Robot builders buy the joints of their mid-size arms as ready units: a precision gear reducer that turns a servo motor's speed into slow, strong motion almost without play, and that is also the joint's only bearing. We make drive components on our own lines, with tooling that pays in steady series, and want such a unit for base, shoulder and elbow joints. It is a premium product: accuracy and life come before price.

The builder supplies motor, brake, encoder, grease and the parts that close both ends. The unit works indoors, in any attitude, and must not leak grease at the output. Existing robots fix its connections.

| Target | Value |
|---|---|
| Ratio | 121 |
| Rated output | 412 N m at 15 rpm |
| Starting torque | 1,000 N m |
| Emergency stop | 2,000 N m |
| Tilting moment, from a radial load of 8,600 N | 1,666 N m |
| Thrust | 5,700 N |
| Backlash at output | 1 arcmin at most |
| Life at rated output | 6,000 h |
| Body length | 85 mm at most |
| Mass, with input coupling | 11 kg at most |
| Volume | 12,000 a year |

| Fixed connection | Size |
|---|---|
| Robot frame | 190 mm flange, sixteen M8 on 175; pilots 160 h7 on both sides, the rear one sealed by an O-ring; mounting face 31 behind output face |
| Arm | pilots 135 h7 outside, 47 H7 inside (spigot 4 long); six M14: two opposite on radius 42, four on radius 48.5, 35° to either side of them; 5 mm locating pin on radius 30.5 |
| Motor | shaft 19 x 40, 6 mm key; motor face 50 behind the body |

---

**What one arcminute means**

At 15 rpm and ratio 121 the motor runs at 1,815 rpm and gives 412 / 121 = 3.4 N m before losses. Power is modest, at 412 × 1.57 rad/s = 647 W. The hard target is backlash: one arcminute on a 66 mm radius is 66 × 0.00029 = 0.019 mm, for everything from motor to arm.

A planetary train loses here. With three planets on that radius, each last-stage tooth carries 412 / 0.066 / 3 = 2.1 kN, or 10 kN in an emergency stop, and that one mesh may use only part of the 0.019 mm. A cycloid disc rolling inside a ring of pins shares the load among many pins.

One cycloid stage for the whole ratio loses too. It needs about 122 pins, 2π × 66 / 122 = 3.4 mm apart, so each is thinner than that, and its eccentric runs at motor speed. I split the ratio: 12 teeth drive 36, then forty pins give 1 + 3 × 40 = 121. The cranks turn at only 600 rpm in the carrier.

**Two cranks, because the arm's screws take the rest**

The pinion on the axis drives gears on cranks 36 mm out. Three cranks would share the load better, but each gear needs a 59 mm pocket in the output half. To clear the M14 holes, a pocket must lie within about 7° of the line square to the two inner screws. Only two places exist, opposite each other.

Gears behind the rear half would avoid pockets. But the arm's threads keep the front half thick. Crank end, gear and circlips take 11 mm, so behind the rear half's floor at 74.5 mm they would end at 85.5, past the 85 mm limit before any clearance.

**Forty pins and two discs**

Pins of 6 mm stand on a 132 mm circle. Two discs of 39 lobes orbit by 1.25 mm, half a turn apart, so that their side forces oppose each other. Forty pins look the same after half a turn, so one disc design serves both places. Each disc takes about 206 N m.

The case is ductile iron. Its 24 mm flange surrounds the pins, so their reaction goes straight out to the bolts: in a stop, 2,000 / (0.0875 × 16) = 1.4 kN a screw.

**A main bearing without inner rings**

Two rows of 38 balls of 9.5 mm run back to back at 40°. Their load lines meet the axis 145 mm apart, though the rows are only 35.8 apart. The front row carries 1,666 / 0.145 + 8,600 / 2 = 15.8 kN. With a rating of 33.8 kN that is about 10,900 hours at 15 rpm; on raceways of 56 HRC I estimate 7,350.

The inner raceways are ground into the carrier halves. Only 6.7 mm of steel lies between raceway and crank bearing seat, and a separate ring 4 mm thick would leave under 3.

**Holding the halves together**

Six 20 mm posts pass through the discs from output carrier to rear plate. Four M10 screws at 70 N m clamp with about 41 kN each, so friction holds 4 × 41 × 0.1 × 42.5 = 700 N m. The rear half's share is about 500 N m at starting. In a stop it is 1,000, and two taper pins take the rest: 300 / 0.085 = 3.5 kN each, about 55 MPa in shear, since the 5 mm hole for their pulling thread reaches past the joint. Both halves are cast 42CrMo4, quenched and tempered; their raceways must then be surface hardened to reach 56 HRC.

**The tight spot: crank bearings**

At rated torque each eccentric sees a couple force of 206 / 0.072 = 2.9 kN, before the pins' sideways push. Tapered bearings 15 × 35 carry the crank ends. A 40 mm cup would leave 36 − 20 − 16 = 0 mm to the centre bore, which the pinion shaft needs. I therefore specify the high-capacity grade, 18.5 kN; the plain one must not be substituted. My estimates are 8,200 hours for a front bearing, 12,900 for a rear one and 8,400 for a needle cage, each taken alone.

**Where the arcminute goes**

- Gears: 0.06 mm of play on a 27 mm radius, divided by 40, is 0.19 arcmin.
- Splines: 0.01 mm on about 6.25 mm, divided by 40, is 0.14.
- Needles: 0.003 mm on 36 mm is 0.29, and up to 0.36 by estimate.
- Pin mesh: about 0.25.

The sum is 0.87 to 0.94. It holds only if pins and needles are graded for each unit, so the pins come in five grades 0.002 mm apart.

**Shapes that suit the series**

At 12,000 a year, patterns, forging dies and broaches pay. The case and both carrier halves are sand cast. One broach cuts all forty pin grooves; it can pass because the bearing seats, 145 mm across, are wider than the groove floors at 138. Seats and pilots are then ground true to the grooves.

Discs, cranks and gears are forged 16MnCr5, case hardened and ground; the input pinion is turned from bar of the same steel. The disc lobes are ground last, from the finished crank bores, and go out to a profile grinder. The pins are cropped from 100Cr6 wire, hardened and ground. Washers, shims and the preload spacer are blanked.

**Bought parts, grease and cables**

Outer rings with balls, tapered bearings, needle cages, circlips, screws, taper pins and the lip seal are bought. The seal runs on the 135 mm output pilot. A groove 2.8 mm deep in the rear pilot takes the builder's 3.53 mm O-ring. The pinion fills the centre, so the robot's cables pass outside the joint. The gearing can be driven backwards, so a joint under gravity needs the motor's brake.

**Assembly and service**

The carrier stands with its posts up and takes the front cups and balls. The case follows with its front ring, then the cranks and discs as one set, the pins, the spacer, and the rear ring and balls. The rear plate is set on, pinned and screwed. The rear cups are pressed to a light preload, which selected shims and circlips keep. Gears and seal go in from the output face and can be changed from there. The halves are ground as a pair and are replaced as a pair. The pinion goes on the motor shaft and enters from the rear.

**Check against the brief**

- Ratio: met, 121.
- Rated torque and speed: to be tested.
- Starting torque: to be tested. I estimate 140 to 225 MPa in the post fillets, against an endurance of about 330.
- Emergency stop: missed. A front tapered bearing sees about 19 kN by estimate, above its static rating of 14.6. Before release, all four tapered bearings must get rollers at least 19 / 14.6 = 1.3 times as long, a special make that uses part of the 9 mm still free in the length; their loads must then be worked out again.
- Tilting moment with radial load: to be tested. I estimate 7,350 hours for the front row, without thrust at the same time.
- Thrust: to be tested together with the tilting moment. Alone it is only 5,700 / (38 × 0.643) = 233 N a ball, and forward thrust is far below the screws' clamp.
- Backlash: 0.87 to 0.94 arcmin on the drawn sizes; to be tested on graded units.
- Life: missed. Each crank bearing passes alone, but all eight in series have a basic life of only about 1,500 hours. This is the price of two cranks inside this bolt pattern. Before release, all eight need about 4^0.3 = 1.5 times the load rating, for four times the life, and this frame has no room for that: may the frame and the arm's bolt pattern grow? The model still has the present bearings and frame, with neither the longer rollers nor the higher load ratings.
- Length: met, 76 mm of the 85 allowed.
- Mass: met, about 9.75 kg with the pinion, against 11.
- Connections: met, though the gear pockets leave the 47 mm bore only as two arcs of about 70°. The pinion hub ends 41.5 mm behind the body, within the 50.
- Grease tightness: to be tested, in every attitude.
- Volume: the processes suit 12,000 a year, but lobe grinding depends on an outside shop and must be proved on a first lot.
- Price: not costed.

design.py (build123d, millimetres) builds the pieces and their assembly, and ends with product, the parts list, where each made piece names the folder of its shop programs. Its other words: bodies: what moves as one, the first standing still; joins: how the copies of a body hold; joints: a tree, each at 0 in the pose drawn; flexible: thin and springy; loops: pins that close a linkage; couples: gears, screws, belts and cables; order: each copy with the way it comes from, and how far; show: about six seconds of the product at work; stands: false if it is held, hung or bolted down; mounted: what a wall, door or bench holds; beside: lies by the product; part_of: the larger machine; yearly: how many are made in a year; spec: the ratings, loads, sizes and flows of such a product; tolerances: datums, sizes and fits that matter, by piece.

FILE: design.py
"""RV cycloidal pin-wheel reducer, 190 mm frame, ratio 121, with its loose input pinion shaft."""
import math

from build123d import *

# The unit's z runs along the main axis, from the output face to the rear; its x runs through the cranks.

EDGE, SMALL_EDGE = 0.5, 0.3  # chamfers on edges and lead-ins
CORNER_R = 0.8  # in the carrier halves' turned corners
DRILL_POINT = 118

# Cycloid stage
PINS = 40
PIN_D = 6  # the middle one of five grades 0.002 apart, from which the fitter sets the mesh
PIN_CIRCLE_R = 66
PIN_EDGE = 0.3
LOBES = PINS - 1
THROW = 1.25
RADIAL_RELIEF = 0.02  # the lobes are drawn toward the centre
FLANK_SWELL = 0.012  # and let out all round: tips and roots clear the pins, and the ground flanks leave a quarter of an arcmin of play
MESH_FRONT, MESH_REAR = 32, 54  # pins, discs, eccentrics and posts lie between these
MESH_W = MESH_REAR - MESH_FRONT
MESH_MID = (MESH_FRONT + MESH_REAR) / 2
END_PLAY = 0.1  # of pins and discs
PIN_L = MESH_W - END_PLAY
DISC_W = MESH_W / 2 - END_PLAY  # at the rim
# The lobes are ground after hardening, from the finished crank bores; the shop has no profile grinder, so the discs go out to one
DISC_RECESS_D, DISC_RECESS = 112, 0.3  # the web is thinner on both sides
DISC_BORE_D = 32  # outer raceway of the needles
DISC_POST_HOLE_D = 24
CENTRE_BORE_D = 32
CRANK_R = 36
CRANK_SPOTS = [(CRANK_R, 0), (-CRANK_R, 0)]

# Case
FLANGE_D, FLANGE_FRONT, FLANGE_REAR = 190, 31, 55
PILOT_D, PILOT_BLEND = 160, 0.5  # h7, front and rear
CASE_FRONT = 9
CASE_REAR = 68.5
BOLTS, BOLT_CIRCLE_D, BOLT_HOLE_D = 16, 175, 9  # M8 clearance, ISO 273
JACK_M, JACK_PITCH = 8, 1.25
JACK_ANGLE = -180 / BOLTS
JACKS = 2  # one to each side
O_RING_GROOVE_D, O_RING_GROOVE_W, O_RING_GROOVE_FRONT = 154.4, 5, 59.5  # for an AS568-258 O-ring
LAND_D = 131.5  # between the pins
PIN_GROOVE_D = 6.004
PIN_GROOVE_R = PIN_CIRCLE_R - (PIN_GROOVE_D - PIN_D) / 2  # the pins lie on the grooves' floors
SEAT_RELIEF_D, SEAT_RELIEF_W = 145.8, 0.9  # half as wide as the spacer, which the seat therefore centres

# Lip seal; it goes over the output pilot on a fitting sleeve
SEAL_OD, SEAL_W = 152, 9  # its bore is H8; rubber rim and lips are drawn as they sit, squeezed
SEAL_BORE_L = 9.5  # the seal is pressed in flush, clear of the floor
SEAL_POCKETS, SEAL_POCKET_R, SEAL_POCKET_L, SEAL_POCKET_W, SEAL_POCKET_DEPTH = 12, 72.5, 5, 2.4, 0.8

# Main bearings: angular contact, back to back, the inner raceways ground into the carrier halves
MAIN_OD, MAIN_W, MAIN_BORE = 145, 11, 132  # the bore clears the lobes' path by 0.5
MAIN_SEAT_D = 144.97  # N7, in the case
BALLS, BALL_D, BALL_CIRCLE_R = 38, 9.5, 65  # 7000 hours under the full tilting moment, on raceways of 56 HRC
BALL_SET_IN = 6  # from the outer ring's thick end
CONTACT_ANGLE = 40
RACE_R = 4.94
RACE_SHOULDER_R = 64
CAGE_W, CAGE_T, CAGE_LEAN = 12, 1, 35
SPACER_T, SPACER_OD, SPACER_BORE = 1.8, 144.9, 133  # ground to suit the preload; it holds the pins' ends and clears the lobes' path by 1
REAR_RING_Z = MESH_REAR + SPACER_T
RACE_OFF_R = (RACE_R - BALL_D / 2) * math.cos(math.radians(CONTACT_ANGLE))
RACE_OFF_Z = (RACE_R - BALL_D / 2) * math.sin(math.radians(CONTACT_ANGLE))
RACE_CENTRE_R = BALL_CIRCLE_R + RACE_OFF_R
RACE_FLOOR_R = RACE_CENTRE_R - RACE_R
FRONT_RACE_Z = MESH_FRONT - BALL_SET_IN + RACE_OFF_Z
REAR_RACE_Z = REAR_RING_Z + BALL_SET_IN - RACE_OFF_Z

# Tapered roller bearing 30202, ISO 355; no larger cup clears the centre bore
TAPER_RATING = 18.5  # kN, dynamic: the high-capacity grade, for which the plain one is no substitute
TAPER_BORE, TAPER_OD, TAPER_T, TAPER_CONE_W, TAPER_CUP_W, TAPER_CORNER = 15, 35, 11.75, 11, 10, 0.6
TAPER_ROLLERS, TAPER_ROLLER_D, TAPER_ANGLE, TAPER_LEAN, TAPER_APEX, TAPER_REACH = 14, 4.7, 13.134, 11.067, -57.987, 65.118
WASHER_T, WASHER_OD, WASHER_BORE = 1, 30, 15.1
SHIM_T, SHIM_OD, SHIM_BORE = 1.75, 34.8, 28  # ground to suit the preload
FRONT_CUP_Z = MESH_FRONT - WASHER_T - TAPER_T
REAR_CUP_Z = MESH_REAR + WASHER_T + TAPER_T

# Circlips: DIN 472 35 x 1.5 in the rear plate, DIN 471 15 x 1 on the splines
BORE_CLIP_T, BORE_CLIP_GROOVE_D, BORE_CLIP_GROOVE_W = 1.5, 37, 1.6
BORE_CLIP_B, BORE_CLIP_LUG, BORE_CLIP_HOLE, BORE_CLIP_GAP = 3.4, 5.4, 2.5, 6.8
BORE_CLIP_Z = REAR_CUP_Z + SHIM_T
CLIP_T, CLIP_GROOVE_D, CLIP_GROOVE_W = 1, 14.3, 1.1
CLIP_B, CLIP_LUG, CLIP_LUG_W, CLIP_HOLE, CLIP_GAP = 2.2, 3.6, 3.4, 1.7, 3.3

# Output carrier
OUTPUT_D = 135  # h7; the seal runs on it
OUTPUT_EDGE = 0.8
OUTPUT_L = 20
POCKET_D = 59
POCKET_DEPTH = 14
POCKET_CORNER_R = 1
SPIGOT_D, SPIGOT_DEPTH = 47, 5  # H7
WELL_D = 40
CUP_SHOULDER_D = 29
CUP_SEAT_D = 34.97  # P7
OUTPUT_M, OUTPUT_PITCH, OUTPUT_MOUTH_D = 14, 2, 15
OUTPUT_THREAD_L, OUTPUT_DRILL_L = 20, 25
OUTPUT_MID_R, OUTPUT_SIDE_R, OUTPUT_SIDE_ANGLE = 42, 48.5, 35
LOCATOR_D, LOCATOR_R = 5, 30.5
LOCATOR_L = 8
POST_D, POST_R, POST_ANGLE, POST_FILLET = 20, 42.5, 42, 1.5
SCREW_M, SCREW_PITCH, SCREW_L, SCREW_HEAD_D, SCREW_HEAD_H, SCREW_KEY = 10, 1.5, 25, 16, 10, 8  # ISO 4762, class 12.9, 70 N m on thread locker
SCREW_THREAD_L, SCREW_DRILL_L = 18, 21
# The halves are screwed together and pinned, then their raceways and crank seats are ground in line; they stay a pair
DOWEL_D, DOWEL_L, DOWEL_TAPER, DOWEL_EDGE = 10, 30, 1 / 50, 1.2  # taper pin, ISO 8736, driven once the rear plate is on
DOWEL_M, DOWEL_THREAD_L, DOWEL_DRILL_D, DOWEL_DRILL_L = 6, 10, 5, 16  # its pulling thread
DOWEL_GRIP = 0.02  # on the diameter: the pin is driven 1 past where it first seats
DOWEL_IN_POST, DOWEL_HOLE_L, DOWEL_PILOT_D = 16, 18, 9.7
DOWEL_Z = MESH_REAR - DOWEL_IN_POST

# Rear plate
LENGTH = 76
PLATE_D, PLATE_RIM_FRONT, PLATE_RIM_REAR = 132, 68, 71.5
PLATE_BOSS_D = 126
PLATE_RECESS_D, PLATE_RECESS = 110, 1.5
REAR_CUP_SEAT_D = 34.98  # N6: the cups have no play; they are pressed down to the preload, and the shims keep them there
PLATE_RELIEF_D, PLATE_RELIEF = 40, 1.5  # grease room round the cranks and the centre
SCREW_HOLE_D, SCREW_SINK_D, SCREW_SEAT_Z = 11, 17, 63.5
DOWEL_SINK_D, DOWEL_SINK_Z = 12, 68

# First stage
MODULE, PRESSURE_ANGLE, BACKLASH = 1.5, 20, 0.03  # the backlash comes off each wheel
PINION_TEETH, GEAR_TEETH, SHIFT = 12, 36, 0.5  # the pinion is shifted out, the gears in
PINION_TIP_D = MODULE * (PINION_TEETH + 2 + 2 * SHIFT)
GEAR_TIP_D = MODULE * (GEAR_TEETH + 2 - 2 * SHIFT)
GEAR_FRONT = 4.5
GEAR_W = 7
GEAR_RECESS_D, GEAR_RECESS = 29, 0.5
GEAR_BEVEL_D, GEAR_BEVEL = 45.5, 0.7
HUB_FRONT, HUB_REAR = GEAR_FRONT + GEAR_RECESS, GEAR_FRONT + GEAR_W - GEAR_RECESS
HOB_D = 49  # the pinion's gaps run out on this circle
RATIO = 1 + GEAR_TEETH / PINION_TEETH * PINS

# Crankshaft
SPLINE_TEETH, SPLINE_MODULE, SPLINE_ANGLE, SPLINE_SHIFT, SPLINE_THINNING = 10, 1.25, 25, 1.05, 0.35
SPLINE_D = 14.75  # the tips of a 15 x 1.25 spline, DIN 5480
SPLINE_FRONT = 1
SPLINE_REAR = 13.2
SPLINE_NECK_D, SPLINE_NECK_REAR = 11.8, 17.5  # room for the hob to run out
SPLINE_PLAY = 0.01  # on the flanks; each gear is paired with its crank
SPLINE_HOLE_MAJOR_D, SPLINE_HOLE_MINOR_D = 15, 12.5
SPLINE_LEAD_D, SPLINE_LEAD = 15.4, 1.2  # at both mouths of the gear's hole
# Master spline: one gap of the crank is deeper and one tooth in the gear is taller, so that a gear goes on only in time with the eccentrics
MASTER_GAP_W, MASTER_GAP_R, MASTER_GAP_REAR = 1.5, 5.2, 12.5
MASTER_TOOTH_W, MASTER_TOOTH_R = 1.3, 5.4
DATUM_FLAT_R, DATUM_FLAT_L = 6, 2.5  # at the rear end; it clocks the spline and both eccentrics in every fixture
JOURNAL_D = 15.01  # m5, in the cones
JOURNAL_FRONT, CRANK_REAR = 21.7, 69
JOURNAL_RELIEF_D, JOURNAL_RELIEF_W = 14.4, 0.7
WAIST_D, WAIST_W = 21, 0.9  # between the eccentrics
CENTRE_D, CENTRE_MOUTH_D, CENTRE_L = 2, 4.25, 4  # DIN 332-A
NEEDLES, NEEDLE_D, NEEDLE_L, NEEDLE_CAGE_W, NEEDLE_CAGE_GAP = 19, 4, 9.5, 10.8, 0.7  # 8400 hours each at the rated torque
NEEDLE_PLAY = 0.003  # set by needles in grades of 0.002; each 0.01 would cost a whole arcmin at the output
ECCENTRIC_D = DISC_BORE_D - 2 * NEEDLE_D - NEEDLE_PLAY

# Input pinion shaft
PINION_L, PINION_TEETH_L = 113, 14.5
PINION_HUB_D, PINION_HUB_L, PINION_HUB_EDGE = 36, 39, 1.5
NECK_D, NECK_TOP, NECK_FILLET, NECK_CONE_L = 25, 81, 2, 4
TIP_HOLE_D = 7
TIP_HOLE_L = 10
MOTOR_BORE_D, MOTOR_BORE_L = 19, 33  # H7, for a 19 mm servo motor shaft
KEYWAY_W, KEYWAY_DEPTH = 6, 2.8  # DIN 6885-1
RUN_OUT_HOLE_D, RUN_OUT_HOLE_Z = 10, 31  # the keyway ends in it
SET_SCREW_M, SET_SCREW_PITCH, SET_SCREW_Z, SET_SCREW_MOUTH_D = 5, 0.8, 10, 5.8

CASE_TURN = -25.5
CARRIER_TURN = -23.5
CRANK_TURN = PINS * (CASE_TURN - CARRIER_TURN)  # on the carrier
CLIP_TURN = 68
SEAL_TURN = -28
PINION_AT, PINION_TURN = (-35.5, 44.5, 0), 236


def polar(r, angle):
    return r * math.cos(math.radians(angle)), r * math.sin(math.radians(angle))


DOWEL_ANGLES = [90, 270]
SCREW_ANGLES = [a + side * POST_ANGLE for a in DOWEL_ANGLES for side in (-1, 1)]
DOWEL_SPOTS = [polar(POST_R, a) for a in DOWEL_ANGLES]
SCREW_SPOTS = [polar(POST_R, a) for a in SCREW_ANGLES]
OUTPUT_SPOTS = [polar(OUTPUT_SIDE_R if side else OUTPUT_MID_R, a + side * OUTPUT_SIDE_ANGLE) for a in DOWEL_ANGLES for side in (-1, 0, 1)]
JACK_SPOTS = [polar(BOLT_CIRCLE_D / 2, JACK_ANGLE + k * 360 / JACKS) for k in range(JACKS)]


def chamfered(*corners):
    """The points of a half section from its corners: (r, z), or (r, z, chamfer)."""
    points = []
    for k, (r, z, *edge) in enumerate(corners):
        if not edge:
            points.append((r, z))
            continue
        for r1, z1, *_ in (corners[k - 1], corners[(k + 1) % len(corners)]):
            share = edge[0] / math.hypot(r1 - r, z1 - z)
            points.append((r + (r1 - r) * share, z + (z1 - z) * share))
    return points


def half_section(*corners):
    with BuildSketch(Plane.XZ) as section:
        Polygon(*chamfered(*corners), align=None)
    return section.sketch


def circle_at(builder, r, z):
    return builder.edges().filter_by(GeomType.CIRCLE).sort_by(lambda edge: abs(edge.radius - r) + abs(edge.arc_center.Z - z))[0]


def point_length(d):
    return d / 2 / math.tan(math.radians(DRILL_POINT / 2))


def recess(d, depth, corner=0):
    """A flat-bottomed bore with a chamfered mouth, along +z."""
    with BuildPart() as tool:
        revolve(half_section((0, 0), (d / 2 + EDGE, 0), (d / 2, EDGE), (d / 2, depth), (0, depth)), Axis.Z)
        if corner:
            fillet(circle_at(tool, d / 2, depth), corner)
    return tool.part


def blind_hole(d, depth, drill_d, drill_depth, mouth_d):
    """A countersunk hole along +z, tapped or reamed to d, with the drilled end below it."""
    step = [(d / 2, depth), (drill_d / 2, depth)] if drill_d < d else []
    with BuildPart() as tool:
        revolve(half_section((0, 0), (mouth_d / 2, 0), (d / 2, (mouth_d - d) / 2), *step, (drill_d / 2, drill_depth), (0, drill_depth + point_length(drill_d))), Axis.Z)
    return tool.part


def dowel_seat(*heights):
    """Points (r, z) on the one taper that runs through the rear plate into a post."""
    return [((DOWEL_D - DOWEL_GRIP + (z - DOWEL_Z) * DOWEL_TAPER) / 2, z) for z in heights]


def dowel_hole():
    """It is countersunk on both sides of the joint, and counterbored from the rear."""
    end, pilot_r, sink_r = MESH_REAR - DOWEL_HOLE_L, DOWEL_PILOT_D / 2, DOWEL_SINK_D / 2
    with BuildPart() as tool:
        revolve(half_section(
            (0, end - point_length(DOWEL_PILOT_D)), (pilot_r, end), *dowel_seat(end, MESH_REAR - SMALL_EDGE), (DOWEL_D / 2 + EDGE, MESH_REAR),
            *dowel_seat(MESH_REAR + SMALL_EDGE, DOWEL_SINK_Z), (sink_r, DOWEL_SINK_Z), (sink_r, LENGTH), (0, LENGTH)), Axis.Z)
    return tool.part


def flange_hole(d):
    """A hole through the flange, countersunk on both faces."""
    r, mouth_r = d / 2, d / 2 + SMALL_EDGE
    with BuildPart() as tool:
        revolve(half_section((0, FLANGE_FRONT), (mouth_r, FLANGE_FRONT), (r, FLANGE_FRONT + SMALL_EDGE), (r, FLANGE_REAR - SMALL_EDGE), (mouth_r, FLANGE_REAR), (0, FLANGE_REAR)), Axis.Z)
    return tool.part


def gap_flank(module, teeth, shift, thinning, angle):
    """One side of the tooth gap on +x, as the hob generates it: the points of the root fillet, and those of the involute."""
    pitch_r, slope, corner_r = module * teeth / 2, math.radians(angle), module / 5
    floor = (shift - 1.25) * module
    flat = (math.pi / 4 - 1.25 * math.tan(slope)) * module + thinning / 2 - corner_r * math.tan(math.pi / 4 - slope / 2)

    def rolled(height, across, normal):
        contact = -height * math.tan(normal)
        turn = (across - contact) / pitch_r
        return (pitch_r + height) * math.cos(turn) - contact * math.sin(turn), (pitch_r + height) * math.sin(turn) + contact * math.cos(turn)

    normals = [(math.pi / 2 - slope) * k / 4 for k in range(5)]
    corner = [(floor + corner_r * (1 - math.cos(n)), flat + corner_r * math.sin(n), n) for n in normals]
    height, across, normal = corner[-1]
    flank = [rolled(*corner[-1])]
    while math.hypot(*flank[-1]) < pitch_r + (shift + 1.02) * module:
        height, across = height + module / 8, across + module / 8 * math.tan(slope)
        flank.append(rolled(height, across, normal))
    return [rolled(*p) for p in corner], flank


def tooth_gap(module, teeth, shift, thinning, angle, blank_d):
    root, flank = gap_flank(module, teeth, shift, thinning, angle)
    flank = flank[: next(k for k, p in enumerate(flank) if math.hypot(*p) > blank_d / 2 + module / 50) + 1]
    x, y = flank[-1]
    with BuildSketch() as gap:
        with BuildLine():
            Spline(*root)
            Spline(*flank)
            Line((x, y), (x + module, y))
            mirror(about=Plane.XZ)
            Line((x + module, y), (x + module, -y))
            ThreePointArc(root[0], (math.hypot(*root[0]), 0), (root[0][0], -root[0][1]))
        make_face()
    return gap.sketch


def hobbed_gap(gap, length, hob_d, blank_d):
    """A gap from z = 0 to length, whose floor runs out along the hob's circle below z = 0."""
    root_r = gap.vertices().sort_by(Axis.X)[0].X
    sweep_angle = math.degrees(math.acos(1 - (blank_d / 2 - root_r) / (hob_d / 2))) + 3
    with BuildPart() as cut:
        extrude(gap, length, dir=(0, 0, 1))
        revolve(gap, Axis((root_r + hob_d / 2, 0, 0), (0, -1, 0)), sweep_angle)
    return cut.part


def lobe_point(turn, offset=0):
    """The disc's edge where it meets a pin after the crank has turned so far; a root lies on +x."""
    r, t = PIN_CIRCLE_R - RADIAL_RELIEF, math.radians(turn)
    a, b = t / LOBES, t * PINS / LOBES
    x, y = r * math.cos(a) - THROW * math.cos(b), r * math.sin(a) - THROW * math.sin(b)
    nx, ny = r * math.cos(a) - THROW * PINS * math.cos(b), r * math.sin(a) - THROW * PINS * math.sin(b)
    inward = (PIN_D / 2 - FLANK_SWELL - offset) / math.hypot(nx, ny)
    return x - nx * inward, y - ny * inward


def make_case():
    flange_r, pilot_r, seat_r, relief_r, groove_r = FLANGE_D / 2, PILOT_D / 2, MAIN_SEAT_D / 2, SEAT_RELIEF_D / 2, O_RING_GROOVE_D / 2
    groove_rear, seal_floor = O_RING_GROOVE_FRONT + O_RING_GROOVE_W, CASE_FRONT + SEAL_BORE_L
    with BuildPart() as case:
        revolve(half_section(
            (SEAL_OD / 2, CASE_FRONT, EDGE), (pilot_r, CASE_FRONT, OUTPUT_EDGE), (pilot_r, FLANGE_FRONT), (flange_r, FLANGE_FRONT, EDGE),
            (flange_r, FLANGE_REAR, EDGE), (pilot_r, FLANGE_REAR), (pilot_r, O_RING_GROOVE_FRONT), (groove_r, O_RING_GROOVE_FRONT),
            (groove_r, groove_rear), (pilot_r, groove_rear), (pilot_r, CASE_REAR, OUTPUT_EDGE), (seat_r, CASE_REAR, EDGE),
            (seat_r, MESH_REAR + SEAT_RELIEF_W), (relief_r, MESH_REAR + SEAT_RELIEF_W), (relief_r, MESH_REAR), (LAND_D / 2, MESH_REAR),
            (LAND_D / 2, MESH_FRONT), (relief_r, MESH_FRONT), (relief_r, MESH_FRONT - SEAT_RELIEF_W), (seat_r, MESH_FRONT - SEAT_RELIEF_W),
            (seat_r, seal_floor, EDGE), (SEAL_OD / 2, seal_floor)), Axis.Z)
        fillet([circle_at(case, pilot_r, z) for z in (FLANGE_FRONT, FLANGE_REAR)], PILOT_BLEND)
        with BuildSketch(Plane.XY.offset(MESH_FRONT)):
            with PolarLocations(PIN_GROOVE_R, PINS):
                Circle(PIN_GROOVE_D / 2)
        extrude(amount=MESH_W, mode=Mode.SUBTRACT)
        with PolarLocations(BOLT_CIRCLE_D / 2, BOLTS):
            add(flange_hole(BOLT_HOLE_D), mode=Mode.SUBTRACT)
        with Locations(*JACK_SPOTS):
            add(flange_hole(JACK_M), mode=Mode.SUBTRACT)
    return case.part


def make_output_carrier():
    with BuildPart() as carrier:
        revolve(half_section(
            (CENTRE_BORE_D / 2, 0), (OUTPUT_D / 2, 0, OUTPUT_EDGE), (OUTPUT_D / 2, OUTPUT_L, EDGE), (RACE_SHOULDER_R, OUTPUT_L),
            (RACE_SHOULDER_R, FRONT_RACE_Z), (RACE_FLOOR_R, FRONT_RACE_Z), (RACE_FLOOR_R, MESH_FRONT, EDGE), (CENTRE_BORE_D / 2, MESH_FRONT, EDGE)), Axis.Z)
        fillet(circle_at(carrier, RACE_SHOULDER_R, OUTPUT_L), CORNER_R)
        with Locations((0, 0, FRONT_RACE_Z)):
            Torus(RACE_CENTRE_R, RACE_R, mode=Mode.SUBTRACT)
        with BuildSketch(Plane.XY.offset(MESH_FRONT)):
            with Locations(*DOWEL_SPOTS, *SCREW_SPOTS):
                Circle(POST_D / 2)
        extrude(amount=MESH_W)
        chamfer(carrier.edges().group_by(Axis.Z)[-1], EDGE)
        roots = carrier.edges().filter_by(GeomType.CIRCLE).filter_by_position(Axis.Z, MESH_FRONT, MESH_FRONT)
        fillet([e for e in roots if abs(e.radius - POST_D / 2) < 0.01], POST_FILLET)

        # Output face: spigot, well, gear pockets, load threads and locating hole
        add(recess(SPIGOT_D, SPIGOT_DEPTH, CORNER_R), mode=Mode.SUBTRACT)
        add(recess(WELL_D, POCKET_DEPTH, CORNER_R), mode=Mode.SUBTRACT)
        with Locations(*CRANK_SPOTS):
            add(recess(POCKET_D, POCKET_DEPTH, POCKET_CORNER_R), mode=Mode.SUBTRACT)
            Hole(CUP_SHOULDER_D / 2)
        with Locations(*OUTPUT_SPOTS):
            add(blind_hole(OUTPUT_M, OUTPUT_THREAD_L, OUTPUT_M - OUTPUT_PITCH, OUTPUT_DRILL_L, OUTPUT_MOUTH_D), mode=Mode.SUBTRACT)
        with Locations((0, -LOCATOR_R)):
            add(blind_hole(LOCATOR_D, LOCATOR_L, LOCATOR_D, LOCATOR_L, LOCATOR_D + SMALL_EDGE), mode=Mode.SUBTRACT)

        # Inner side: cup seats, and the holes in the posts
        with Locations(*[Location((x, y, MESH_FRONT), (180, 0, 0)) for x, y in CRANK_SPOTS]):
            add(recess(CUP_SEAT_D, MESH_FRONT - FRONT_CUP_Z), mode=Mode.SUBTRACT)
        with Locations(*[Location((x, y, MESH_REAR), (180, 0, 0)) for x, y in SCREW_SPOTS]):
            add(blind_hole(SCREW_M, SCREW_THREAD_L, SCREW_M - SCREW_PITCH, SCREW_DRILL_L, SCREW_M + 2 * EDGE), mode=Mode.SUBTRACT)
        with Locations(*DOWEL_SPOTS):
            add(dowel_hole(), mode=Mode.SUBTRACT)
    return carrier.part


def make_rear_plate():
    floor = LENGTH - PLATE_RECESS
    with BuildPart() as plate:
        revolve(half_section(
            (CENTRE_BORE_D / 2, MESH_REAR), (RACE_FLOOR_R, MESH_REAR, EDGE), (RACE_FLOOR_R, REAR_RACE_Z), (RACE_SHOULDER_R, REAR_RACE_Z),
            (RACE_SHOULDER_R, PLATE_RIM_FRONT), (PLATE_D / 2, PLATE_RIM_FRONT, EDGE), (PLATE_D / 2, PLATE_RIM_REAR, EDGE), (PLATE_BOSS_D / 2, PLATE_RIM_REAR),
            (PLATE_BOSS_D / 2, LENGTH, EDGE), (PLATE_RECESS_D / 2 + PLATE_RECESS, LENGTH), (PLATE_RECESS_D / 2, floor), (CENTRE_BORE_D / 2, floor, EDGE)), Axis.Z)
        fillet([circle_at(plate, RACE_SHOULDER_R, PLATE_RIM_FRONT), circle_at(plate, PLATE_BOSS_D / 2, PLATE_RIM_REAR)], CORNER_R)
        with Locations((0, 0, REAR_RACE_Z)):
            Torus(RACE_CENTRE_R, RACE_R, mode=Mode.SUBTRACT)
        with BuildSketch(Plane.XY.offset(MESH_REAR)):
            with Locations((0, 0), *CRANK_SPOTS):
                Circle(PLATE_RELIEF_D / 2)
        extrude(amount=PLATE_RELIEF, mode=Mode.SUBTRACT)
        with BuildSketch(Plane.XY.offset(BORE_CLIP_Z + BORE_CLIP_T)):
            with Locations(*CRANK_SPOTS):
                Circle(BORE_CLIP_GROOVE_D / 2)
        extrude(amount=-BORE_CLIP_GROOVE_W, mode=Mode.SUBTRACT)
        with Locations((0, 0, floor)):
            with Locations(*CRANK_SPOTS):
                CounterSinkHole(REAR_CUP_SEAT_D / 2, REAR_CUP_SEAT_D / 2 + EDGE, counter_sink_angle=90)
            with Locations(*SCREW_SPOTS):
                CounterBoreHole(SCREW_HOLE_D / 2, SCREW_SINK_D / 2, floor - SCREW_SEAT_Z)
        with Locations(*DOWEL_SPOTS):
            add(dowel_hole(), mode=Mode.SUBTRACT)
    return plate.part


def make_cycloid_disc():
    web_r = DISC_RECESS_D / 2
    turns = [0, 5, 10, 17, 26, 38, 55, 78, 108, 142, 180]  # closer at the root, where it bends most
    turns += [360 - t for t in turns[-2::-1]]
    with BuildPart() as disc:
        with BuildSketch():
            with BuildLine():
                for k in range(LOBES):
                    Spline(*[lobe_point(360 * k + t) for t in turns])
            make_face()
            with Locations(*CRANK_SPOTS):
                Circle(DISC_BORE_D / 2, mode=Mode.SUBTRACT)
            with Locations(*DOWEL_SPOTS, *SCREW_SPOTS):
                Circle(DISC_POST_HOLE_D / 2, mode=Mode.SUBTRACT)
            Circle(CENTRE_BORE_D / 2, mode=Mode.SUBTRACT)
        extrude(amount=DISC_W)
        for face, floor in ((0, DISC_RECESS), (DISC_W, DISC_W - DISC_RECESS)):
            revolve(half_section((0, face), (web_r + DISC_RECESS, face), (web_r, floor), (0, floor)), Axis.Z, mode=Mode.SUBTRACT)
        bores = [e for e in disc.edges().filter_by(GeomType.CIRCLE) if abs(e.radius - DISC_BORE_D / 2) < 0.01 and abs(e.arc_center.X) > 1]
        chamfer(bores, SMALL_EDGE)
        front = disc.edges().filter_by(GeomType.CIRCLE).filter_by_position(Axis.Z, DISC_RECESS - 0.01, DISC_RECESS + 0.01)
        chamfer([e for e in front if abs(e.radius - DISC_POST_HOLE_D / 2) < 0.01], EDGE)  # leads over the posts and clears their fillets
    return disc.part


def make_ring_pin():
    with BuildPart() as pin:
        Cylinder(PIN_D / 2, PIN_L, align=(Align.CENTER, Align.CENTER, Align.MIN))
        fillet(pin.edges().filter_by(GeomType.CIRCLE), PIN_EDGE)
    return pin.part


def spline_gap(play=0):
    return tooth_gap(SPLINE_MODULE, SPLINE_TEETH, SPLINE_SHIFT, SPLINE_THINNING - play, SPLINE_ANGLE, TAPER_BORE)


def make_crankshaft():
    spline_r, journal_r, relief_r = SPLINE_D / 2, JOURNAL_D / 2, JOURNAL_RELIEF_D / 2
    eccentric_w = (MESH_W - WAIST_W) / 2
    cone_l = (CENTRE_MOUTH_D - CENTRE_D) / 2 / math.tan(math.radians(30))
    gap = spline_gap()
    with BuildPart() as crank:
        revolve(half_section(
            (0, SPLINE_FRONT), (spline_r, SPLINE_FRONT, SMALL_EDGE), (spline_r, SPLINE_REAR), (SPLINE_NECK_D / 2, SPLINE_REAR),
            (SPLINE_NECK_D / 2, SPLINE_NECK_REAR), (journal_r, JOURNAL_FRONT),
            (journal_r, MESH_FRONT - JOURNAL_RELIEF_W), (relief_r, MESH_FRONT - JOURNAL_RELIEF_W), (relief_r, MESH_FRONT), (WAIST_D / 2, MESH_FRONT),
            (WAIST_D / 2, MESH_REAR), (relief_r, MESH_REAR), (relief_r, MESH_REAR + JOURNAL_RELIEF_W), (journal_r, MESH_REAR + JOURNAL_RELIEF_W),
            (journal_r, CRANK_REAR, EDGE), (0, CRANK_REAR)), Axis.Z)
        for x, z in ((THROW, MESH_FRONT), (-THROW, MESH_REAR - eccentric_w)):
            with BuildSketch(Plane.XY.offset(z)):
                with Locations((x, 0)):
                    Circle(ECCENTRIC_D / 2)
            extrude(amount=eccentric_w)
        rims = [e for e in crank.edges().filter_by(GeomType.CIRCLE) if abs(e.radius - ECCENTRIC_D / 2) < 0.01]
        chamfer([e for e in rims if abs(e.arc_center.Z - MESH_MID) > WAIST_W], SMALL_EDGE)

        # Spline, with its master gap and the datum flat in line with the front eccentric; circlip grooves; centres
        with BuildSketch():
            with PolarLocations(0, SPLINE_TEETH):
                add(gap)
        extrude(amount=SPLINE_REAR, dir=(0, 0, 1), mode=Mode.SUBTRACT)
        with BuildSketch(Plane.YZ.offset(MASTER_GAP_R)):
            SlotOverall(2 * MASTER_GAP_REAR, MASTER_GAP_W, rotation=90)
        extrude(amount=journal_r, mode=Mode.SUBTRACT)
        with Locations((DATUM_FLAT_R, 0, CRANK_REAR)):
            Box(journal_r, JOURNAL_D, DATUM_FLAT_L, align=(Align.MIN, Align.CENTER, Align.MAX), mode=Mode.SUBTRACT)
        for z in (HUB_FRONT - CLIP_GROOVE_W, HUB_REAR):
            revolve(half_section((CLIP_GROOVE_D / 2, z), (journal_r, z), (journal_r, z + CLIP_GROOVE_W), (CLIP_GROOVE_D / 2, z + CLIP_GROOVE_W)), Axis.Z, mode=Mode.SUBTRACT)
        for z, way in ((SPLINE_FRONT, 1), (CRANK_REAR, -1)):
            centre = [(0, 0), (CENTRE_MOUTH_D / 2, 0), (CENTRE_D / 2, cone_l), (CENTRE_D / 2, CENTRE_L), (0, CENTRE_L + point_length(CENTRE_D))]
            revolve(half_section(*[(r, z + way * depth) for r, depth in centre]), Axis.Z, mode=Mode.SUBTRACT)
    return crank.part


def spline_hole():
    gap = spline_gap(SPLINE_PLAY)
    with BuildSketch() as hole:
        Circle(SPLINE_HOLE_MAJOR_D / 2)
        with PolarLocations(0, SPLINE_TEETH):
            add(gap, mode=Mode.SUBTRACT)
        Circle(SPLINE_HOLE_MINOR_D / 2)
        with Locations((MASTER_TOOTH_R, 0)):
            Rectangle(SPLINE_HOLE_MAJOR_D / 2 - MASTER_TOOTH_R, MASTER_TOOTH_W, align=(Align.MIN, Align.CENTER), mode=Mode.SUBTRACT)
    return hole.sketch


def make_spur_gear():
    tip_r, bevel_r, recess_r, lead_r = GEAR_TIP_D / 2, GEAR_BEVEL_D / 2, GEAR_RECESS_D / 2, SPLINE_LEAD_D / 2
    front, rear = GEAR_RECESS, GEAR_W - GEAR_RECESS
    gap = tooth_gap(MODULE, GEAR_TEETH, -SHIFT, BACKLASH, PRESSURE_ANGLE, GEAR_TIP_D)
    with BuildPart() as gear:
        revolve(half_section(
            (MASTER_TOOTH_R, front + SPLINE_LEAD), (lead_r, front), (recess_r - GEAR_RECESS, front), (recess_r, 0), (bevel_r, 0), (tip_r, GEAR_BEVEL),
            (tip_r, GEAR_W - GEAR_BEVEL), (bevel_r, GEAR_W), (recess_r, GEAR_W), (recess_r - GEAR_RECESS, rear), (lead_r, rear), (MASTER_TOOTH_R, rear - SPLINE_LEAD)), Axis.Z)
        with BuildSketch():
            with PolarLocations(0, GEAR_TEETH):
                add(gap)
        extrude(amount=GEAR_W, dir=(0, 0, 1), mode=Mode.SUBTRACT)
        extrude(spline_hole(), GEAR_W, dir=(0, 0, 1), mode=Mode.SUBTRACT)
    return gear.part


def make_input_pinion():
    hub_r, neck_r, tip_r, bore_r = PINION_HUB_D / 2, NECK_D / 2, PINION_TIP_D / 2, MOTOR_BORE_D / 2
    gap = hobbed_gap(tooth_gap(MODULE, PINION_TEETH, SHIFT, BACKLASH, PRESSURE_ANGLE, PINION_TIP_D), PINION_TEETH_L, HOB_D, PINION_TIP_D)
    with BuildPart() as pinion:
        revolve(half_section(
            (0, MOTOR_BORE_L), (bore_r, MOTOR_BORE_L), (bore_r, 0, EDGE), (hub_r, 0, EDGE), (hub_r, PINION_HUB_L, PINION_HUB_EDGE), (neck_r, PINION_HUB_L),
            (neck_r, NECK_TOP), (tip_r, NECK_TOP + NECK_CONE_L), (tip_r, PINION_L, SMALL_EDGE), (0, PINION_L)), Axis.Z)
        fillet(circle_at(pinion, neck_r, PINION_HUB_L), NECK_FILLET)
        with Locations((0, 0, PINION_L - PINION_TEETH_L)):
            with PolarLocations(0, PINION_TEETH):
                add(gap, mode=Mode.SUBTRACT)
        with Locations(Location((0, 0, PINION_L), (180, 0, 0))):
            add(blind_hole(TIP_HOLE_D, TIP_HOLE_L, TIP_HOLE_D, TIP_HOLE_L, TIP_HOLE_D + EDGE), mode=Mode.SUBTRACT)
        with BuildSketch():
            Rectangle(bore_r + KEYWAY_DEPTH, KEYWAY_W, align=(Align.MIN, Align.CENTER))
        extrude(amount=RUN_OUT_HOLE_Z, mode=Mode.SUBTRACT)
        with Locations(Location((hub_r, 0, RUN_OUT_HOLE_Z), (0, -90, 0))):
            depth = hub_r - bore_r + RUN_OUT_HOLE_D / 5
            add(blind_hole(RUN_OUT_HOLE_D, depth, RUN_OUT_HOLE_D, depth, RUN_OUT_HOLE_D + 0.1), mode=Mode.SUBTRACT)
        with Locations(Location((hub_r, 0, SET_SCREW_Z), (0, 90, 0))):
            CounterSinkHole(SET_SCREW_M / 2, SET_SCREW_MOUTH_D / 2, hub_r - bore_r, 90)
    return pinion.part


def flat_ring(od, bore, thickness):
    with BuildPart() as ring:
        with BuildSketch():
            Circle(od / 2)
            Circle(bore / 2, mode=Mode.SUBTRACT)
        extrude(amount=thickness)
    return ring.part


def make_crank_washer():
    return flat_ring(WASHER_OD, WASHER_BORE, WASHER_T)


def make_crank_shim():
    return flat_ring(SHIM_OD, SHIM_BORE, SHIM_T)


def make_preload_spacer():
    return flat_ring(SPACER_OD, SPACER_BORE, SPACER_T)


# Bought parts


def make_main_bearing_ring():
    """Its thick end lies on z = 0."""
    race_r, race_z = BALL_CIRCLE_R - RACE_OFF_R, BALL_SET_IN + RACE_OFF_Z
    with BuildPart() as ring:
        revolve(half_section(
            (MAIN_BORE / 2, 0), (MAIN_OD / 2, 0, EDGE), (MAIN_OD / 2, MAIN_W, EDGE), (race_r + RACE_R, MAIN_W), (race_r + RACE_R, race_z), (MAIN_BORE / 2, race_z)), Axis.Z)
        with Locations((0, 0, race_z)):
            Torus(race_r, RACE_R, mode=Mode.SUBTRACT)
    return ring.part


def make_main_bearing_balls():
    with BuildPart() as balls:
        with BuildSketch(Plane.XZ):
            with Locations((BALL_CIRCLE_R, BALL_SET_IN)):
                Rectangle(CAGE_T, CAGE_W, rotation=-CAGE_LEAN)
        revolve(axis=Axis.Z)
        with Locations((0, 0, BALL_SET_IN)):
            with PolarLocations(BALL_CIRCLE_R, BALLS, start_angle=180 / BALLS):
                Sphere(BALL_D / 2, rotation=(0, CAGE_LEAN - 90, 0))
    return balls.part


def make_taper_bearing_cup():
    slope = math.tan(math.radians(TAPER_ANGLE))
    with BuildPart() as ring:
        Cylinder(TAPER_OD / 2, TAPER_CUP_W, align=(Align.CENTER, Align.CENTER, Align.MIN))
        fillet(ring.edges().filter_by(GeomType.CIRCLE).sort_by(Axis.Z)[0], TAPER_CORNER)
        Cone(0.04 - TAPER_APEX * slope, 0.04 + (TAPER_CUP_W - TAPER_APEX) * slope, TAPER_CUP_W, align=(Align.CENTER, Align.CENTER, Align.MIN), mode=Mode.SUBTRACT)
    return ring.part


def make_taper_bearing_cone():
    half = math.radians(TAPER_ANGLE - TAPER_LEAN)  # the roller's own taper
    slope = math.tan(math.radians(TAPER_LEAN) - half)
    long = 0.68 * TAPER_CONE_W
    low, high = TAPER_T - 0.87 * TAPER_CONE_W, TAPER_T - 0.19 * TAPER_CONE_W  # the raceway lies between two ribs
    r_low, r_high = (low - TAPER_APEX) * slope + 0.05, (high - TAPER_APEX) * slope + 0.05
    cage, cage_t = (TAPER_BORE + TAPER_OD) / 4 + 0.2 * TAPER_ROLLER_D, 0.12 * TAPER_ROLLER_D
    flare = 0.41 * TAPER_CONE_W * math.tan(math.radians(TAPER_LEAN))
    with BuildPart() as ring:
        with Locations((0, 0, (low + high) / 2)):
            Cone(cage - flare, cage + flare, 0.82 * TAPER_CONE_W)
            Cone(cage - flare - cage_t, cage + flare - cage_t, 0.82 * TAPER_CONE_W, mode=Mode.SUBTRACT)
        with Locations(*[Rot(0, 0, 360 * k / TAPER_ROLLERS) * Pos(0, 0, TAPER_APEX) * Rot(0, TAPER_LEAN, 0) * Pos(0, 0, TAPER_REACH) for k in range(TAPER_ROLLERS)]):
            Cone((TAPER_REACH - long / 2) * math.tan(half), (TAPER_REACH + long / 2) * math.tan(half), long)
        revolve(half_section(
            (TAPER_BORE / 2, TAPER_T - TAPER_CONE_W), (r_low + cage_t, TAPER_T - TAPER_CONE_W), (r_low + cage_t, low), (r_low, low), (r_high, high),
            (r_high + 0.35 * TAPER_ROLLER_D, high), (r_high + 0.35 * TAPER_ROLLER_D, TAPER_T), (TAPER_BORE / 2, TAPER_T, EDGE)), Axis.Z)
    return ring.part


def make_needle_cage():
    with BuildPart() as cage:
        Cylinder(DISC_BORE_D / 2 - NEEDLE_CAGE_GAP, NEEDLE_CAGE_W)
        Cylinder(ECCENTRIC_D / 2 + NEEDLE_CAGE_GAP, NEEDLE_CAGE_W, mode=Mode.SUBTRACT)
        with PolarLocations((DISC_BORE_D - NEEDLE_D) / 2, NEEDLES):
            Cylinder(NEEDLE_D / 2, NEEDLE_L)
    return cage.part


def make_lip_seal():
    """Its air side lies on z = 0; the lips are drawn as they sit on the carrier."""
    r, h, w = OUTPUT_D / 2, (SEAL_OD - OUTPUT_D) / 2, SEAL_W
    ring = [(0.95, 0), (1, 0.1), (1, 0.9), (0.93, 1), (0.76, 1), (0.72, 0.95), (0.72, 0.28)]
    lips = [(0.3, 0.28), (0.25, 0.42), (0.3, 0.56), (0.3, 0.76), (0.36, 0.8), (0.36, 0.88), (0.3, 0.95), (0.23, 0.95), (0, 0.72), (0.16, 0.3), (0, 0.16), (0, 0.1), (0.15, 0.14), (0.18, 0)]
    with BuildPart() as seal:
        with BuildSketch(Plane.XZ):
            Polygon(*[(r + a * h, b * w) for a, b in ring], *[(r + a * w, b * w) for a, b in lips], align=None)
            with Locations((r + 0.34 * w, 0.66 * w)):
                Circle(0.07 * w)  # garter spring
        revolve(axis=Axis.Z)
        with BuildSketch():
            with PolarLocations(SEAL_POCKET_R, SEAL_POCKETS):
                Rectangle(SEAL_POCKET_W, SEAL_POCKET_L)
        extrude(amount=SEAL_POCKET_DEPTH, mode=Mode.SUBTRACT)
    return seal.part


def make_bore_circlip():
    outer = BORE_CLIP_GROOVE_D / 2
    reach, across = outer - BORE_CLIP_LUG + BORE_CLIP_HOLE, BORE_CLIP_GAP / 2 + BORE_CLIP_HOLE
    turn = math.asin(across / reach)
    with BuildPart() as ring:
        with BuildSketch() as flat:
            Circle(outer + BORE_CLIP_B)
            with Locations((0, -0.2 * BORE_CLIP_B)):
                Circle(outer - 0.8 * BORE_CLIP_B, mode=Mode.SUBTRACT)  # the ring thins towards its lugs
            with Locations(Location((0, 0, 0), (0, 0, math.degrees(turn)))):
                with Locations((-BORE_CLIP_GAP / 4, -outer)):
                    Rectangle(2 * BORE_CLIP_HOLE + BORE_CLIP_GAP / 2, 2 * BORE_CLIP_LUG)
            mirror(about=Plane.YZ)
            Circle(outer, mode=Mode.INTERSECT)
            Rectangle(BORE_CLIP_GAP, 2 * outer, align=(Align.CENTER, Align.MAX), mode=Mode.SUBTRACT)
            fillet(flat.vertices(), 0.2 * BORE_CLIP_B)
            with Locations(*[(side * across, -reach * math.cos(turn)) for side in (-1, 1)]):
                Circle(BORE_CLIP_HOLE / 2, mode=Mode.SUBTRACT)
        extrude(amount=BORE_CLIP_T)
    return ring.part


def make_shaft_circlip():
    inner, across = CLIP_GROOVE_D / 2, CLIP_GAP / 2 + CLIP_LUG_W / 2
    down = math.sqrt((inner + CLIP_LUG - CLIP_HOLE) ** 2 - across**2)
    with BuildPart() as ring:
        with BuildSketch() as flat:
            with Locations((0, 0.2 * CLIP_B)):
                Circle(inner + 0.8 * CLIP_B)  # the ring thins towards its lugs
            with Locations((-across, -0.6 * inner), (across, -0.6 * inner)):
                Rectangle(CLIP_LUG_W, inner + CLIP_LUG, align=(Align.CENTER, Align.MAX))
            Circle(inner + CLIP_LUG, mode=Mode.INTERSECT)
            Circle(inner, mode=Mode.SUBTRACT)
            Rectangle(CLIP_GAP, inner + 2 * CLIP_LUG, align=(Align.CENTER, Align.MAX), mode=Mode.SUBTRACT)
            fillet(flat.vertices(), 0.15 * CLIP_B)
            with Locations((-across, -down), (across, -down)):
                Circle(CLIP_HOLE / 2, mode=Mode.SUBTRACT)
        extrude(amount=CLIP_T)
    return ring.part


def make_carrier_screw():
    with BuildPart() as screw:
        revolve(half_section((0, -SCREW_L), (SCREW_M / 2, -SCREW_L, 0.6), (SCREW_M / 2, 0), (SCREW_HEAD_D / 2, 0), (SCREW_HEAD_D / 2, SCREW_HEAD_H, 1), (0, SCREW_HEAD_H)), Axis.Z)
        with BuildSketch(Plane.XY.offset(SCREW_HEAD_H)):
            RegularPolygon(SCREW_KEY / 2, 6, major_radius=False)
        extrude(amount=-0.55 * SCREW_HEAD_H, mode=Mode.SUBTRACT)
    return screw.part


def make_dowel():
    """Its small end lies on z = 0."""
    with BuildPart() as pin:
        revolve(half_section((0, 0), (DOWEL_D / 2, 0, DOWEL_EDGE), ((DOWEL_D + DOWEL_L * DOWEL_TAPER) / 2, DOWEL_L, DOWEL_EDGE), (0, DOWEL_L)), Axis.Z)
        with Locations(Location((0, 0, DOWEL_L), (180, 0, 0))):
            add(blind_hole(DOWEL_M, DOWEL_THREAD_L, DOWEL_DRILL_D, DOWEL_DRILL_L, DOWEL_M + EDGE), mode=Mode.SUBTRACT)
    return pin.part

UNIT = Location(Plane(origin=(0, 0, FLANGE_D / 2), x_dir=(0, -1, 0), z_dir=(1, 0, 0)))
CASE = UNIT * Rot(0, 0, CASE_TURN)
CARRIER = UNIT * Rot(0, 0, CARRIER_TURN)
SEATS = [CARRIER * Pos(x, y) for x, y in CRANK_SPOTS]
CRANKS = [seat * Rot(0, 0, CRANK_TURN) for seat in SEATS]
FRONT_ECCENTRICS = [crank * Pos(THROW, 0, MESH_MID - MESH_W / 4) for crank in CRANKS]
REAR_ECCENTRICS = [crank * Pos(-THROW, 0, MESH_MID + MESH_W / 4) for crank in CRANKS]
FRONT_DISC = CARRIER * Pos(*polar(THROW, CRANK_TURN), MESH_FRONT + END_PLAY / 2)
REAR_DISC = CARRIER * Rot(0, 0, 180) * Pos(*polar(THROW, CRANK_TURN), MESH_MID + END_PLAY / 2)
OVER = Rot(180, 0, 0)

if __name__ == "__main__":
    pin, disc, crank, gear = make_ring_pin(), make_cycloid_disc(), make_crankshaft(), make_spur_gear()
    ring, balls, cup, cone, needles = make_main_bearing_ring(), make_main_bearing_balls(), make_taper_bearing_cup(), make_taper_bearing_cone(), make_needle_cage()
    washer, shim, clip, bore_clip, screw, dowel = make_crank_washer(), make_crank_shim(), make_shaft_circlip(), make_bore_circlip(), make_carrier_screw(), make_dowel()
    assembly = Compound(children=[
        CASE * make_case(),  # Case-1
        *[CASE * Pos(*polar(PIN_CIRCLE_R, 360 * k / PINS), MESH_FRONT + END_PLAY / 2) * pin for k in range(PINS)],  # Ring pin
        CASE * Pos(0, 0, MESH_FRONT) * OVER * ring,  # Main bearing outer ring-1
        CASE * Pos(0, 0, REAR_RING_Z) * ring,  # Main bearing outer ring-2
        CASE * Pos(0, 0, MESH_REAR) * make_preload_spacer(),  # Preload spacer-1
        UNIT * Location((0, 0, CASE_FRONT), SEAL_TURN) * make_lip_seal(),  # Lip seal-1
        CARRIER * make_output_carrier(),  # Output carrier-1
        CARRIER * make_rear_plate(),  # Rear plate-1
        CARRIER * Pos(0, 0, MESH_FRONT) * OVER * balls,  # Main bearing balls-1
        CARRIER * Pos(0, 0, REAR_RING_Z) * balls,  # Main bearing balls-2
        *[CARRIER * Pos(x, y, SCREW_SEAT_Z) * screw for x, y in SCREW_SPOTS],  # Carrier screw
        *[CARRIER * Pos(x, y, DOWEL_Z) * dowel for x, y in DOWEL_SPOTS],  # Dowel
        *[seat * Pos(0, 0, FRONT_CUP_Z) * cup for seat in SEATS],  # Taper bearing cup
        *[seat * Pos(0, 0, REAR_CUP_Z) * OVER * cup for seat in SEATS],  # Taper bearing cup
        *[seat * Pos(0, 0, REAR_CUP_Z) * shim for seat in SEATS],  # Crank shim
        *[seat * Location((0, 0, BORE_CLIP_Z), 90) * bore_clip for seat in SEATS],  # Bore circlip
        *[place * crank for place in CRANKS],  # Crankshaft
        *[place * Pos(0, 0, FRONT_CUP_Z) * cone for place in CRANKS],  # Taper bearing cone
        *[place * Pos(0, 0, REAR_CUP_Z) * OVER * cone for place in CRANKS],  # Taper bearing cone
        *[place * Pos(0, 0, z) * washer for z in (MESH_FRONT - WASHER_T, MESH_REAR) for place in CRANKS],  # Crank washer
        *[place * needles for place in FRONT_ECCENTRICS + REAR_ECCENTRICS],  # Needle cage
        *[place * Pos(0, 0, GEAR_FRONT) * gear for place in CRANKS],  # Spur gear
        *[seat * Location((0, 0, z), CLIP_TURN) * clip for z in (HUB_FRONT - CLIP_T, HUB_REAR) for seat in SEATS],  # Shaft circlip
        FRONT_DISC * disc,  # Cycloid disc-1
        REAR_DISC * disc,  # Cycloid disc-2
        Location(PINION_AT, PINION_TURN) * make_input_pinion(),  # Input pinion-1
    ])


def copies(name, *numbers):
    return [f"{name}-{n}" for n in numbers]


def at(place):
    return list(place.position)


def crank_body(n):
    return [f"Crankshaft-{n}", f"Spur gear-{n}", *(copy for name in ("Taper bearing cone", "Crank washer", "Needle cage", "Shaft circlip") for copy in copies(name, n, n + 2))]


AXIS = REAR = [1, 0, 0]
FRONT = [-1, 0, 0]
GEAR_STEEL = "case-hardening steel 16MnCr5"
CARRIER_STEEL = "alloy steel 42CrMo4"
# Main bearings, needle cages and seal come from their makers in this frame's own sizes
MAIN_BEARING = "angular contact ball bearing without inner ring, 120.5 x 145 x 11"
TAPER_BEARING = f"taper roller bearing 30202, 15 x 35 x 11.75, high-capacity grade, C {TAPER_RATING} kN"
RATED_TORQUE, TILTING_MOMENT = 412, 1666  # N m
RADIAL_LOAD, THRUST = 8600, 5700
RING_PINS = copies("Ring pin", *range(1, PINS + 1))

product = {
    "name": f"RV cycloidal reducer, {FLANGE_D} mm frame, ratio {RATIO:.0f}",
    "yearly": 12000,
    "pieces": {
        "Case": {"folder": "case", "material": "ductile iron", "finish": "ground steel"},  # bright turned and ground iron
        "Output carrier": {"folder": "output_carrier", "material": CARRIER_STEEL, "finish": "ground steel"},
        "Rear plate": {"folder": "rear_plate", "material": CARRIER_STEEL, "finish": "ground steel"},
        "Cycloid disc": {"folder": "cycloid_disc", "material": GEAR_STEEL, "finish": "ground steel"},
        "Ring pin": {"folder": "ring_pin", "material": "bearing steel 100Cr6", "finish": "ground steel"},
        "Crankshaft": {"folder": "crankshaft", "material": GEAR_STEEL, "finish": "ground steel"},
        "Spur gear": {"folder": "spur_gear", "material": GEAR_STEEL, "finish": "ground steel"},
        "Input pinion": {"folder": "input_pinion", "material": GEAR_STEEL, "finish": "ground steel"},
        "Crank washer": {"folder": "crank_washer", "material": "spring steel", "finish": "ground steel"},
        "Crank shim": {"folder": "crank_shim", "material": "steel C45", "finish": "ground steel"},
        "Preload spacer": {"folder": "preload_spacer", "material": "spring steel", "finish": "ground steel"},
        "Main bearing outer ring": {"bought": MAIN_BEARING, "material": "bearing steel 100Cr6", "finish": "ground steel", "grams": 136},
        "Main bearing balls": {"bought": MAIN_BEARING, "material": "bearing steel 100Cr6 balls in a polyamide cage", "finish": "ground steel", "grams": 137},
        "Taper bearing cup": {"bought": TAPER_BEARING, "material": "bearing steel 100Cr6", "finish": "ground steel", "grams": 16},
        "Taper bearing cone": {"bought": TAPER_BEARING, "material": "bearing steel 100Cr6 ring and rollers, pressed steel cage", "finish": "ground steel", "grams": 34},
        "Needle cage": {"bought": "needle roller and cage bearing 24 x 32 x 10.8, 19 needles 4 x 9.5", "material": "bearing steel 100Cr6 needles in a steel cage", "finish": "bright steel", "grams": 24},
        "Lip seal": {"bought": "rotary shaft seal 135 x 152 x 9, type AS, nbr", "material": "rubber NBR", "finish": "black rubber", "grams": 55},
        "Bore circlip": {"bought": "bore circlip DIN 472 35 x 1.5, groove 37 x 1.6", "material": "spring steel", "finish": "blackened spring steel", "grams": 3.3, "flexible": True},
        "Shaft circlip": {"bought": "shaft circlip DIN 471 15 x 1, groove 14.3 x 1.1", "material": "spring steel", "finish": "blackened spring steel", "grams": 0.72, "flexible": True},
        "Carrier screw": {"bought": "ISO4762 M10x25", "finish": "blackened steel"},
        "Dowel": {"bought": "taper pin 10 x 30 with M6 pulling thread, ground, ISO 8736 A", "material": "hardened steel", "finish": "ground steel", "grams": 16},
    },
    "bodies": {
        "case": ["Case-1", *RING_PINS, *copies("Main bearing outer ring", 1, 2), "Preload spacer-1", "Lip seal-1"],
        "carrier": ["Output carrier-1", "Rear plate-1", *copies("Main bearing balls", 1, 2), *copies("Carrier screw", 1, 2, 3, 4), *copies("Dowel", 1, 2),
                    *copies("Taper bearing cup", 1, 2, 3, 4), *copies("Crank shim", 1, 2), *copies("Bore circlip", 1, 2)],
        "first crank": crank_body(1),
        "second crank": crank_body(2),
        "front disc": ["Cycloid disc-1"],
        "rear disc": ["Cycloid disc-2"],
    },
    # Spacer and shims lie loose, clamped by the bearings' preload; the gears sit on their splines between two circlips
    "joins": [
        *[[copy, "Case-1", "press"] for copy in ("Lip seal-1", *copies("Main bearing outer ring", 1, 2))],
        *[[copy, "Output carrier-1", "press"] for copy in (*copies("Dowel", 1, 2), *copies("Taper bearing cup", 1, 2))],
        *[[copy, "Rear plate-1", "press"] for copy in (*copies("Dowel", 1, 2), *copies("Taper bearing cup", 3, 4))],
        *[[f"Taper bearing cone-{n + end}", f"Crankshaft-{n}", "press"] for n in (1, 2) for end in (0, 2)],
        *[[f"Shaft circlip-{n + end}", f"Crankshaft-{n}", "snap"] for n in (1, 2) for end in (0, 2)],
        *[[copy, "Rear plate-1", "snap"] for copy in copies("Bore circlip", 1, 2)],
    ],
    "joints": [
        {"name": "Output", "type": "hinge", "on": "case", "moves": "carrier", "at": at(UNIT * Pos(0, 0, MESH_MID)), "axis": AXIS},
        {"name": "first crank", "type": "hinge", "on": "carrier", "moves": "first crank", "at": at(CRANKS[0] * Pos(0, 0, MESH_MID)), "axis": AXIS},
        {"name": "second crank", "type": "hinge", "on": "carrier", "moves": "second crank", "at": at(CRANKS[1] * Pos(0, 0, MESH_MID)), "axis": AXIS},
        {"name": "front disc", "type": "hinge", "on": "first crank", "moves": "front disc", "at": at(FRONT_ECCENTRICS[0]), "axis": AXIS},
        {"name": "rear disc", "type": "hinge", "on": "second crank", "moves": "rear disc", "at": at(REAR_ECCENTRICS[1]), "axis": AXIS},
    ],
    "loops": [
        {"between": ["front disc", "second crank"], "at": at(FRONT_ECCENTRICS[1]), "axis": AXIS},
        {"between": ["rear disc", "first crank"], "at": at(REAR_ECCENTRICS[0]), "axis": AXIS},
    ],
    "couples": [
        {"follows": "first crank", "drive": "output", "ratio": -PINS, "between": ["Cycloid disc-1", "Case-1"]},
        {"follows": "second crank", "drive": "output", "ratio": -PINS, "between": ["Cycloid disc-2", "Case-1"]},
    ],
    "order": [
        {"put": ["Output carrier-1"]},
        {"put": copies("Taper bearing cup", 1, 2), "from": REAR, "travel": 40},
        {"put": ["Main bearing balls-1"], "from": REAR, "travel": 50},
        {"group": "case", "steps": [{"put": ["Case-1"]}, {"put": ["Main bearing outer ring-1"], "from": FRONT, "travel": 30}]},
        {"put": ["@case"], "from": REAR, "travel": 65},
        {"group": "crank set", "steps": [
            {"put": copies("Crankshaft", 1, 2)},
            {"put": copies("Needle cage", 1, 2), "from": FRONT, "travel": 50},
            {"put": copies("Needle cage", 3, 4), "from": REAR, "travel": 30},
            {"put": ["Cycloid disc-1"], "from": FRONT, "travel": 50},
            {"put": ["Cycloid disc-2"], "from": REAR, "travel": 30},
            {"put": copies("Crank washer", 1, 2), "from": FRONT, "travel": 40},
            {"put": copies("Crank washer", 3, 4), "from": REAR, "travel": 20},
            {"put": copies("Taper bearing cone", 1, 2), "from": FRONT, "travel": 40},
            {"put": copies("Taper bearing cone", 3, 4), "from": REAR, "travel": 20},
        ]},
        {"put": ["@crank set"], "from": REAR, "travel": 75},
        {"put": RING_PINS, "from": REAR, "travel": 45},
        {"put": ["Preload spacer-1"], "from": REAR, "travel": 20},
        {"put": ["Main bearing outer ring-2"], "from": REAR, "travel": 20},
        {"put": ["Main bearing balls-2"], "from": REAR, "travel": 20},
        {"put": ["Rear plate-1"], "from": REAR, "travel": 25},
        {"put": copies("Dowel", 1, 2), "from": REAR, "travel": 40},
        {"put": copies("Carrier screw", 1, 2, 3, 4), "from": REAR, "travel": 45},
        {"put": copies("Taper bearing cup", 3, 4), "from": REAR, "travel": 25},
        {"put": copies("Crank shim", 1, 2), "from": REAR, "travel": 15},
        {"put": copies("Bore circlip", 1, 2), "from": REAR, "travel": 15},
        {"put": copies("Shaft circlip", 3, 4), "from": FRONT, "travel": 20},
        {"put": copies("Spur gear", 1, 2), "from": FRONT, "travel": 20},
        {"put": copies("Shaft circlip", 1, 2), "from": FRONT, "travel": 15},
        {"put": ["Lip seal-1"], "from": FRONT, "travel": 25},
        {"put": ["Input pinion-1"], "from": [0, 0, 1], "travel": 20},
    ],
    "show": [{"move": {"output": 360 / PINS}, "seconds": 1.5, "steady": True}, {"move": {"output": 180}, "seconds": 3}, {"move": {"output": 90}, "seconds": 2}],
    "tolerances": {"Rear plate": {"features": [{"at": [x, y, REAR_CUP_Z - TAPER_CUP_W / 2], "d": REAR_CUP_SEAT_D, "size": "JS6"} for x, y in CRANK_SPOTS]}},  # N6 on the cups' 35
    "beside": ["Input pinion-1"],
    "part_of": "industrial robot joint",
    "stands": False,
    "mounted": ["Case-1"],  # by the robot builder's sixteen M8 screws; arm, motor plate, O-rings, key, set screw and grease are the builder's too
    "spec": {
        "size": [None, FLANGE_D, FLANGE_D],
        "grams": 9750,
        "mates": [["Case-1", f"PCD {BOLT_CIRCLE_D}"]],
        "loads": [
            {"joint": "output", "newton_metres": RATED_TORQUE},
            {"on": "Output carrier-1", "newtons": RADIAL_LOAD, "way": [0, 0, -1], "at": at(UNIT * Pos(0, 0, MESH_MID - 1000 * TILTING_MOMENT / RADIAL_LOAD))},
            {"on": "Output carrier-1", "newtons": THRUST, "way": AXIS, "at": at(UNIT)},
        ],
    },
}
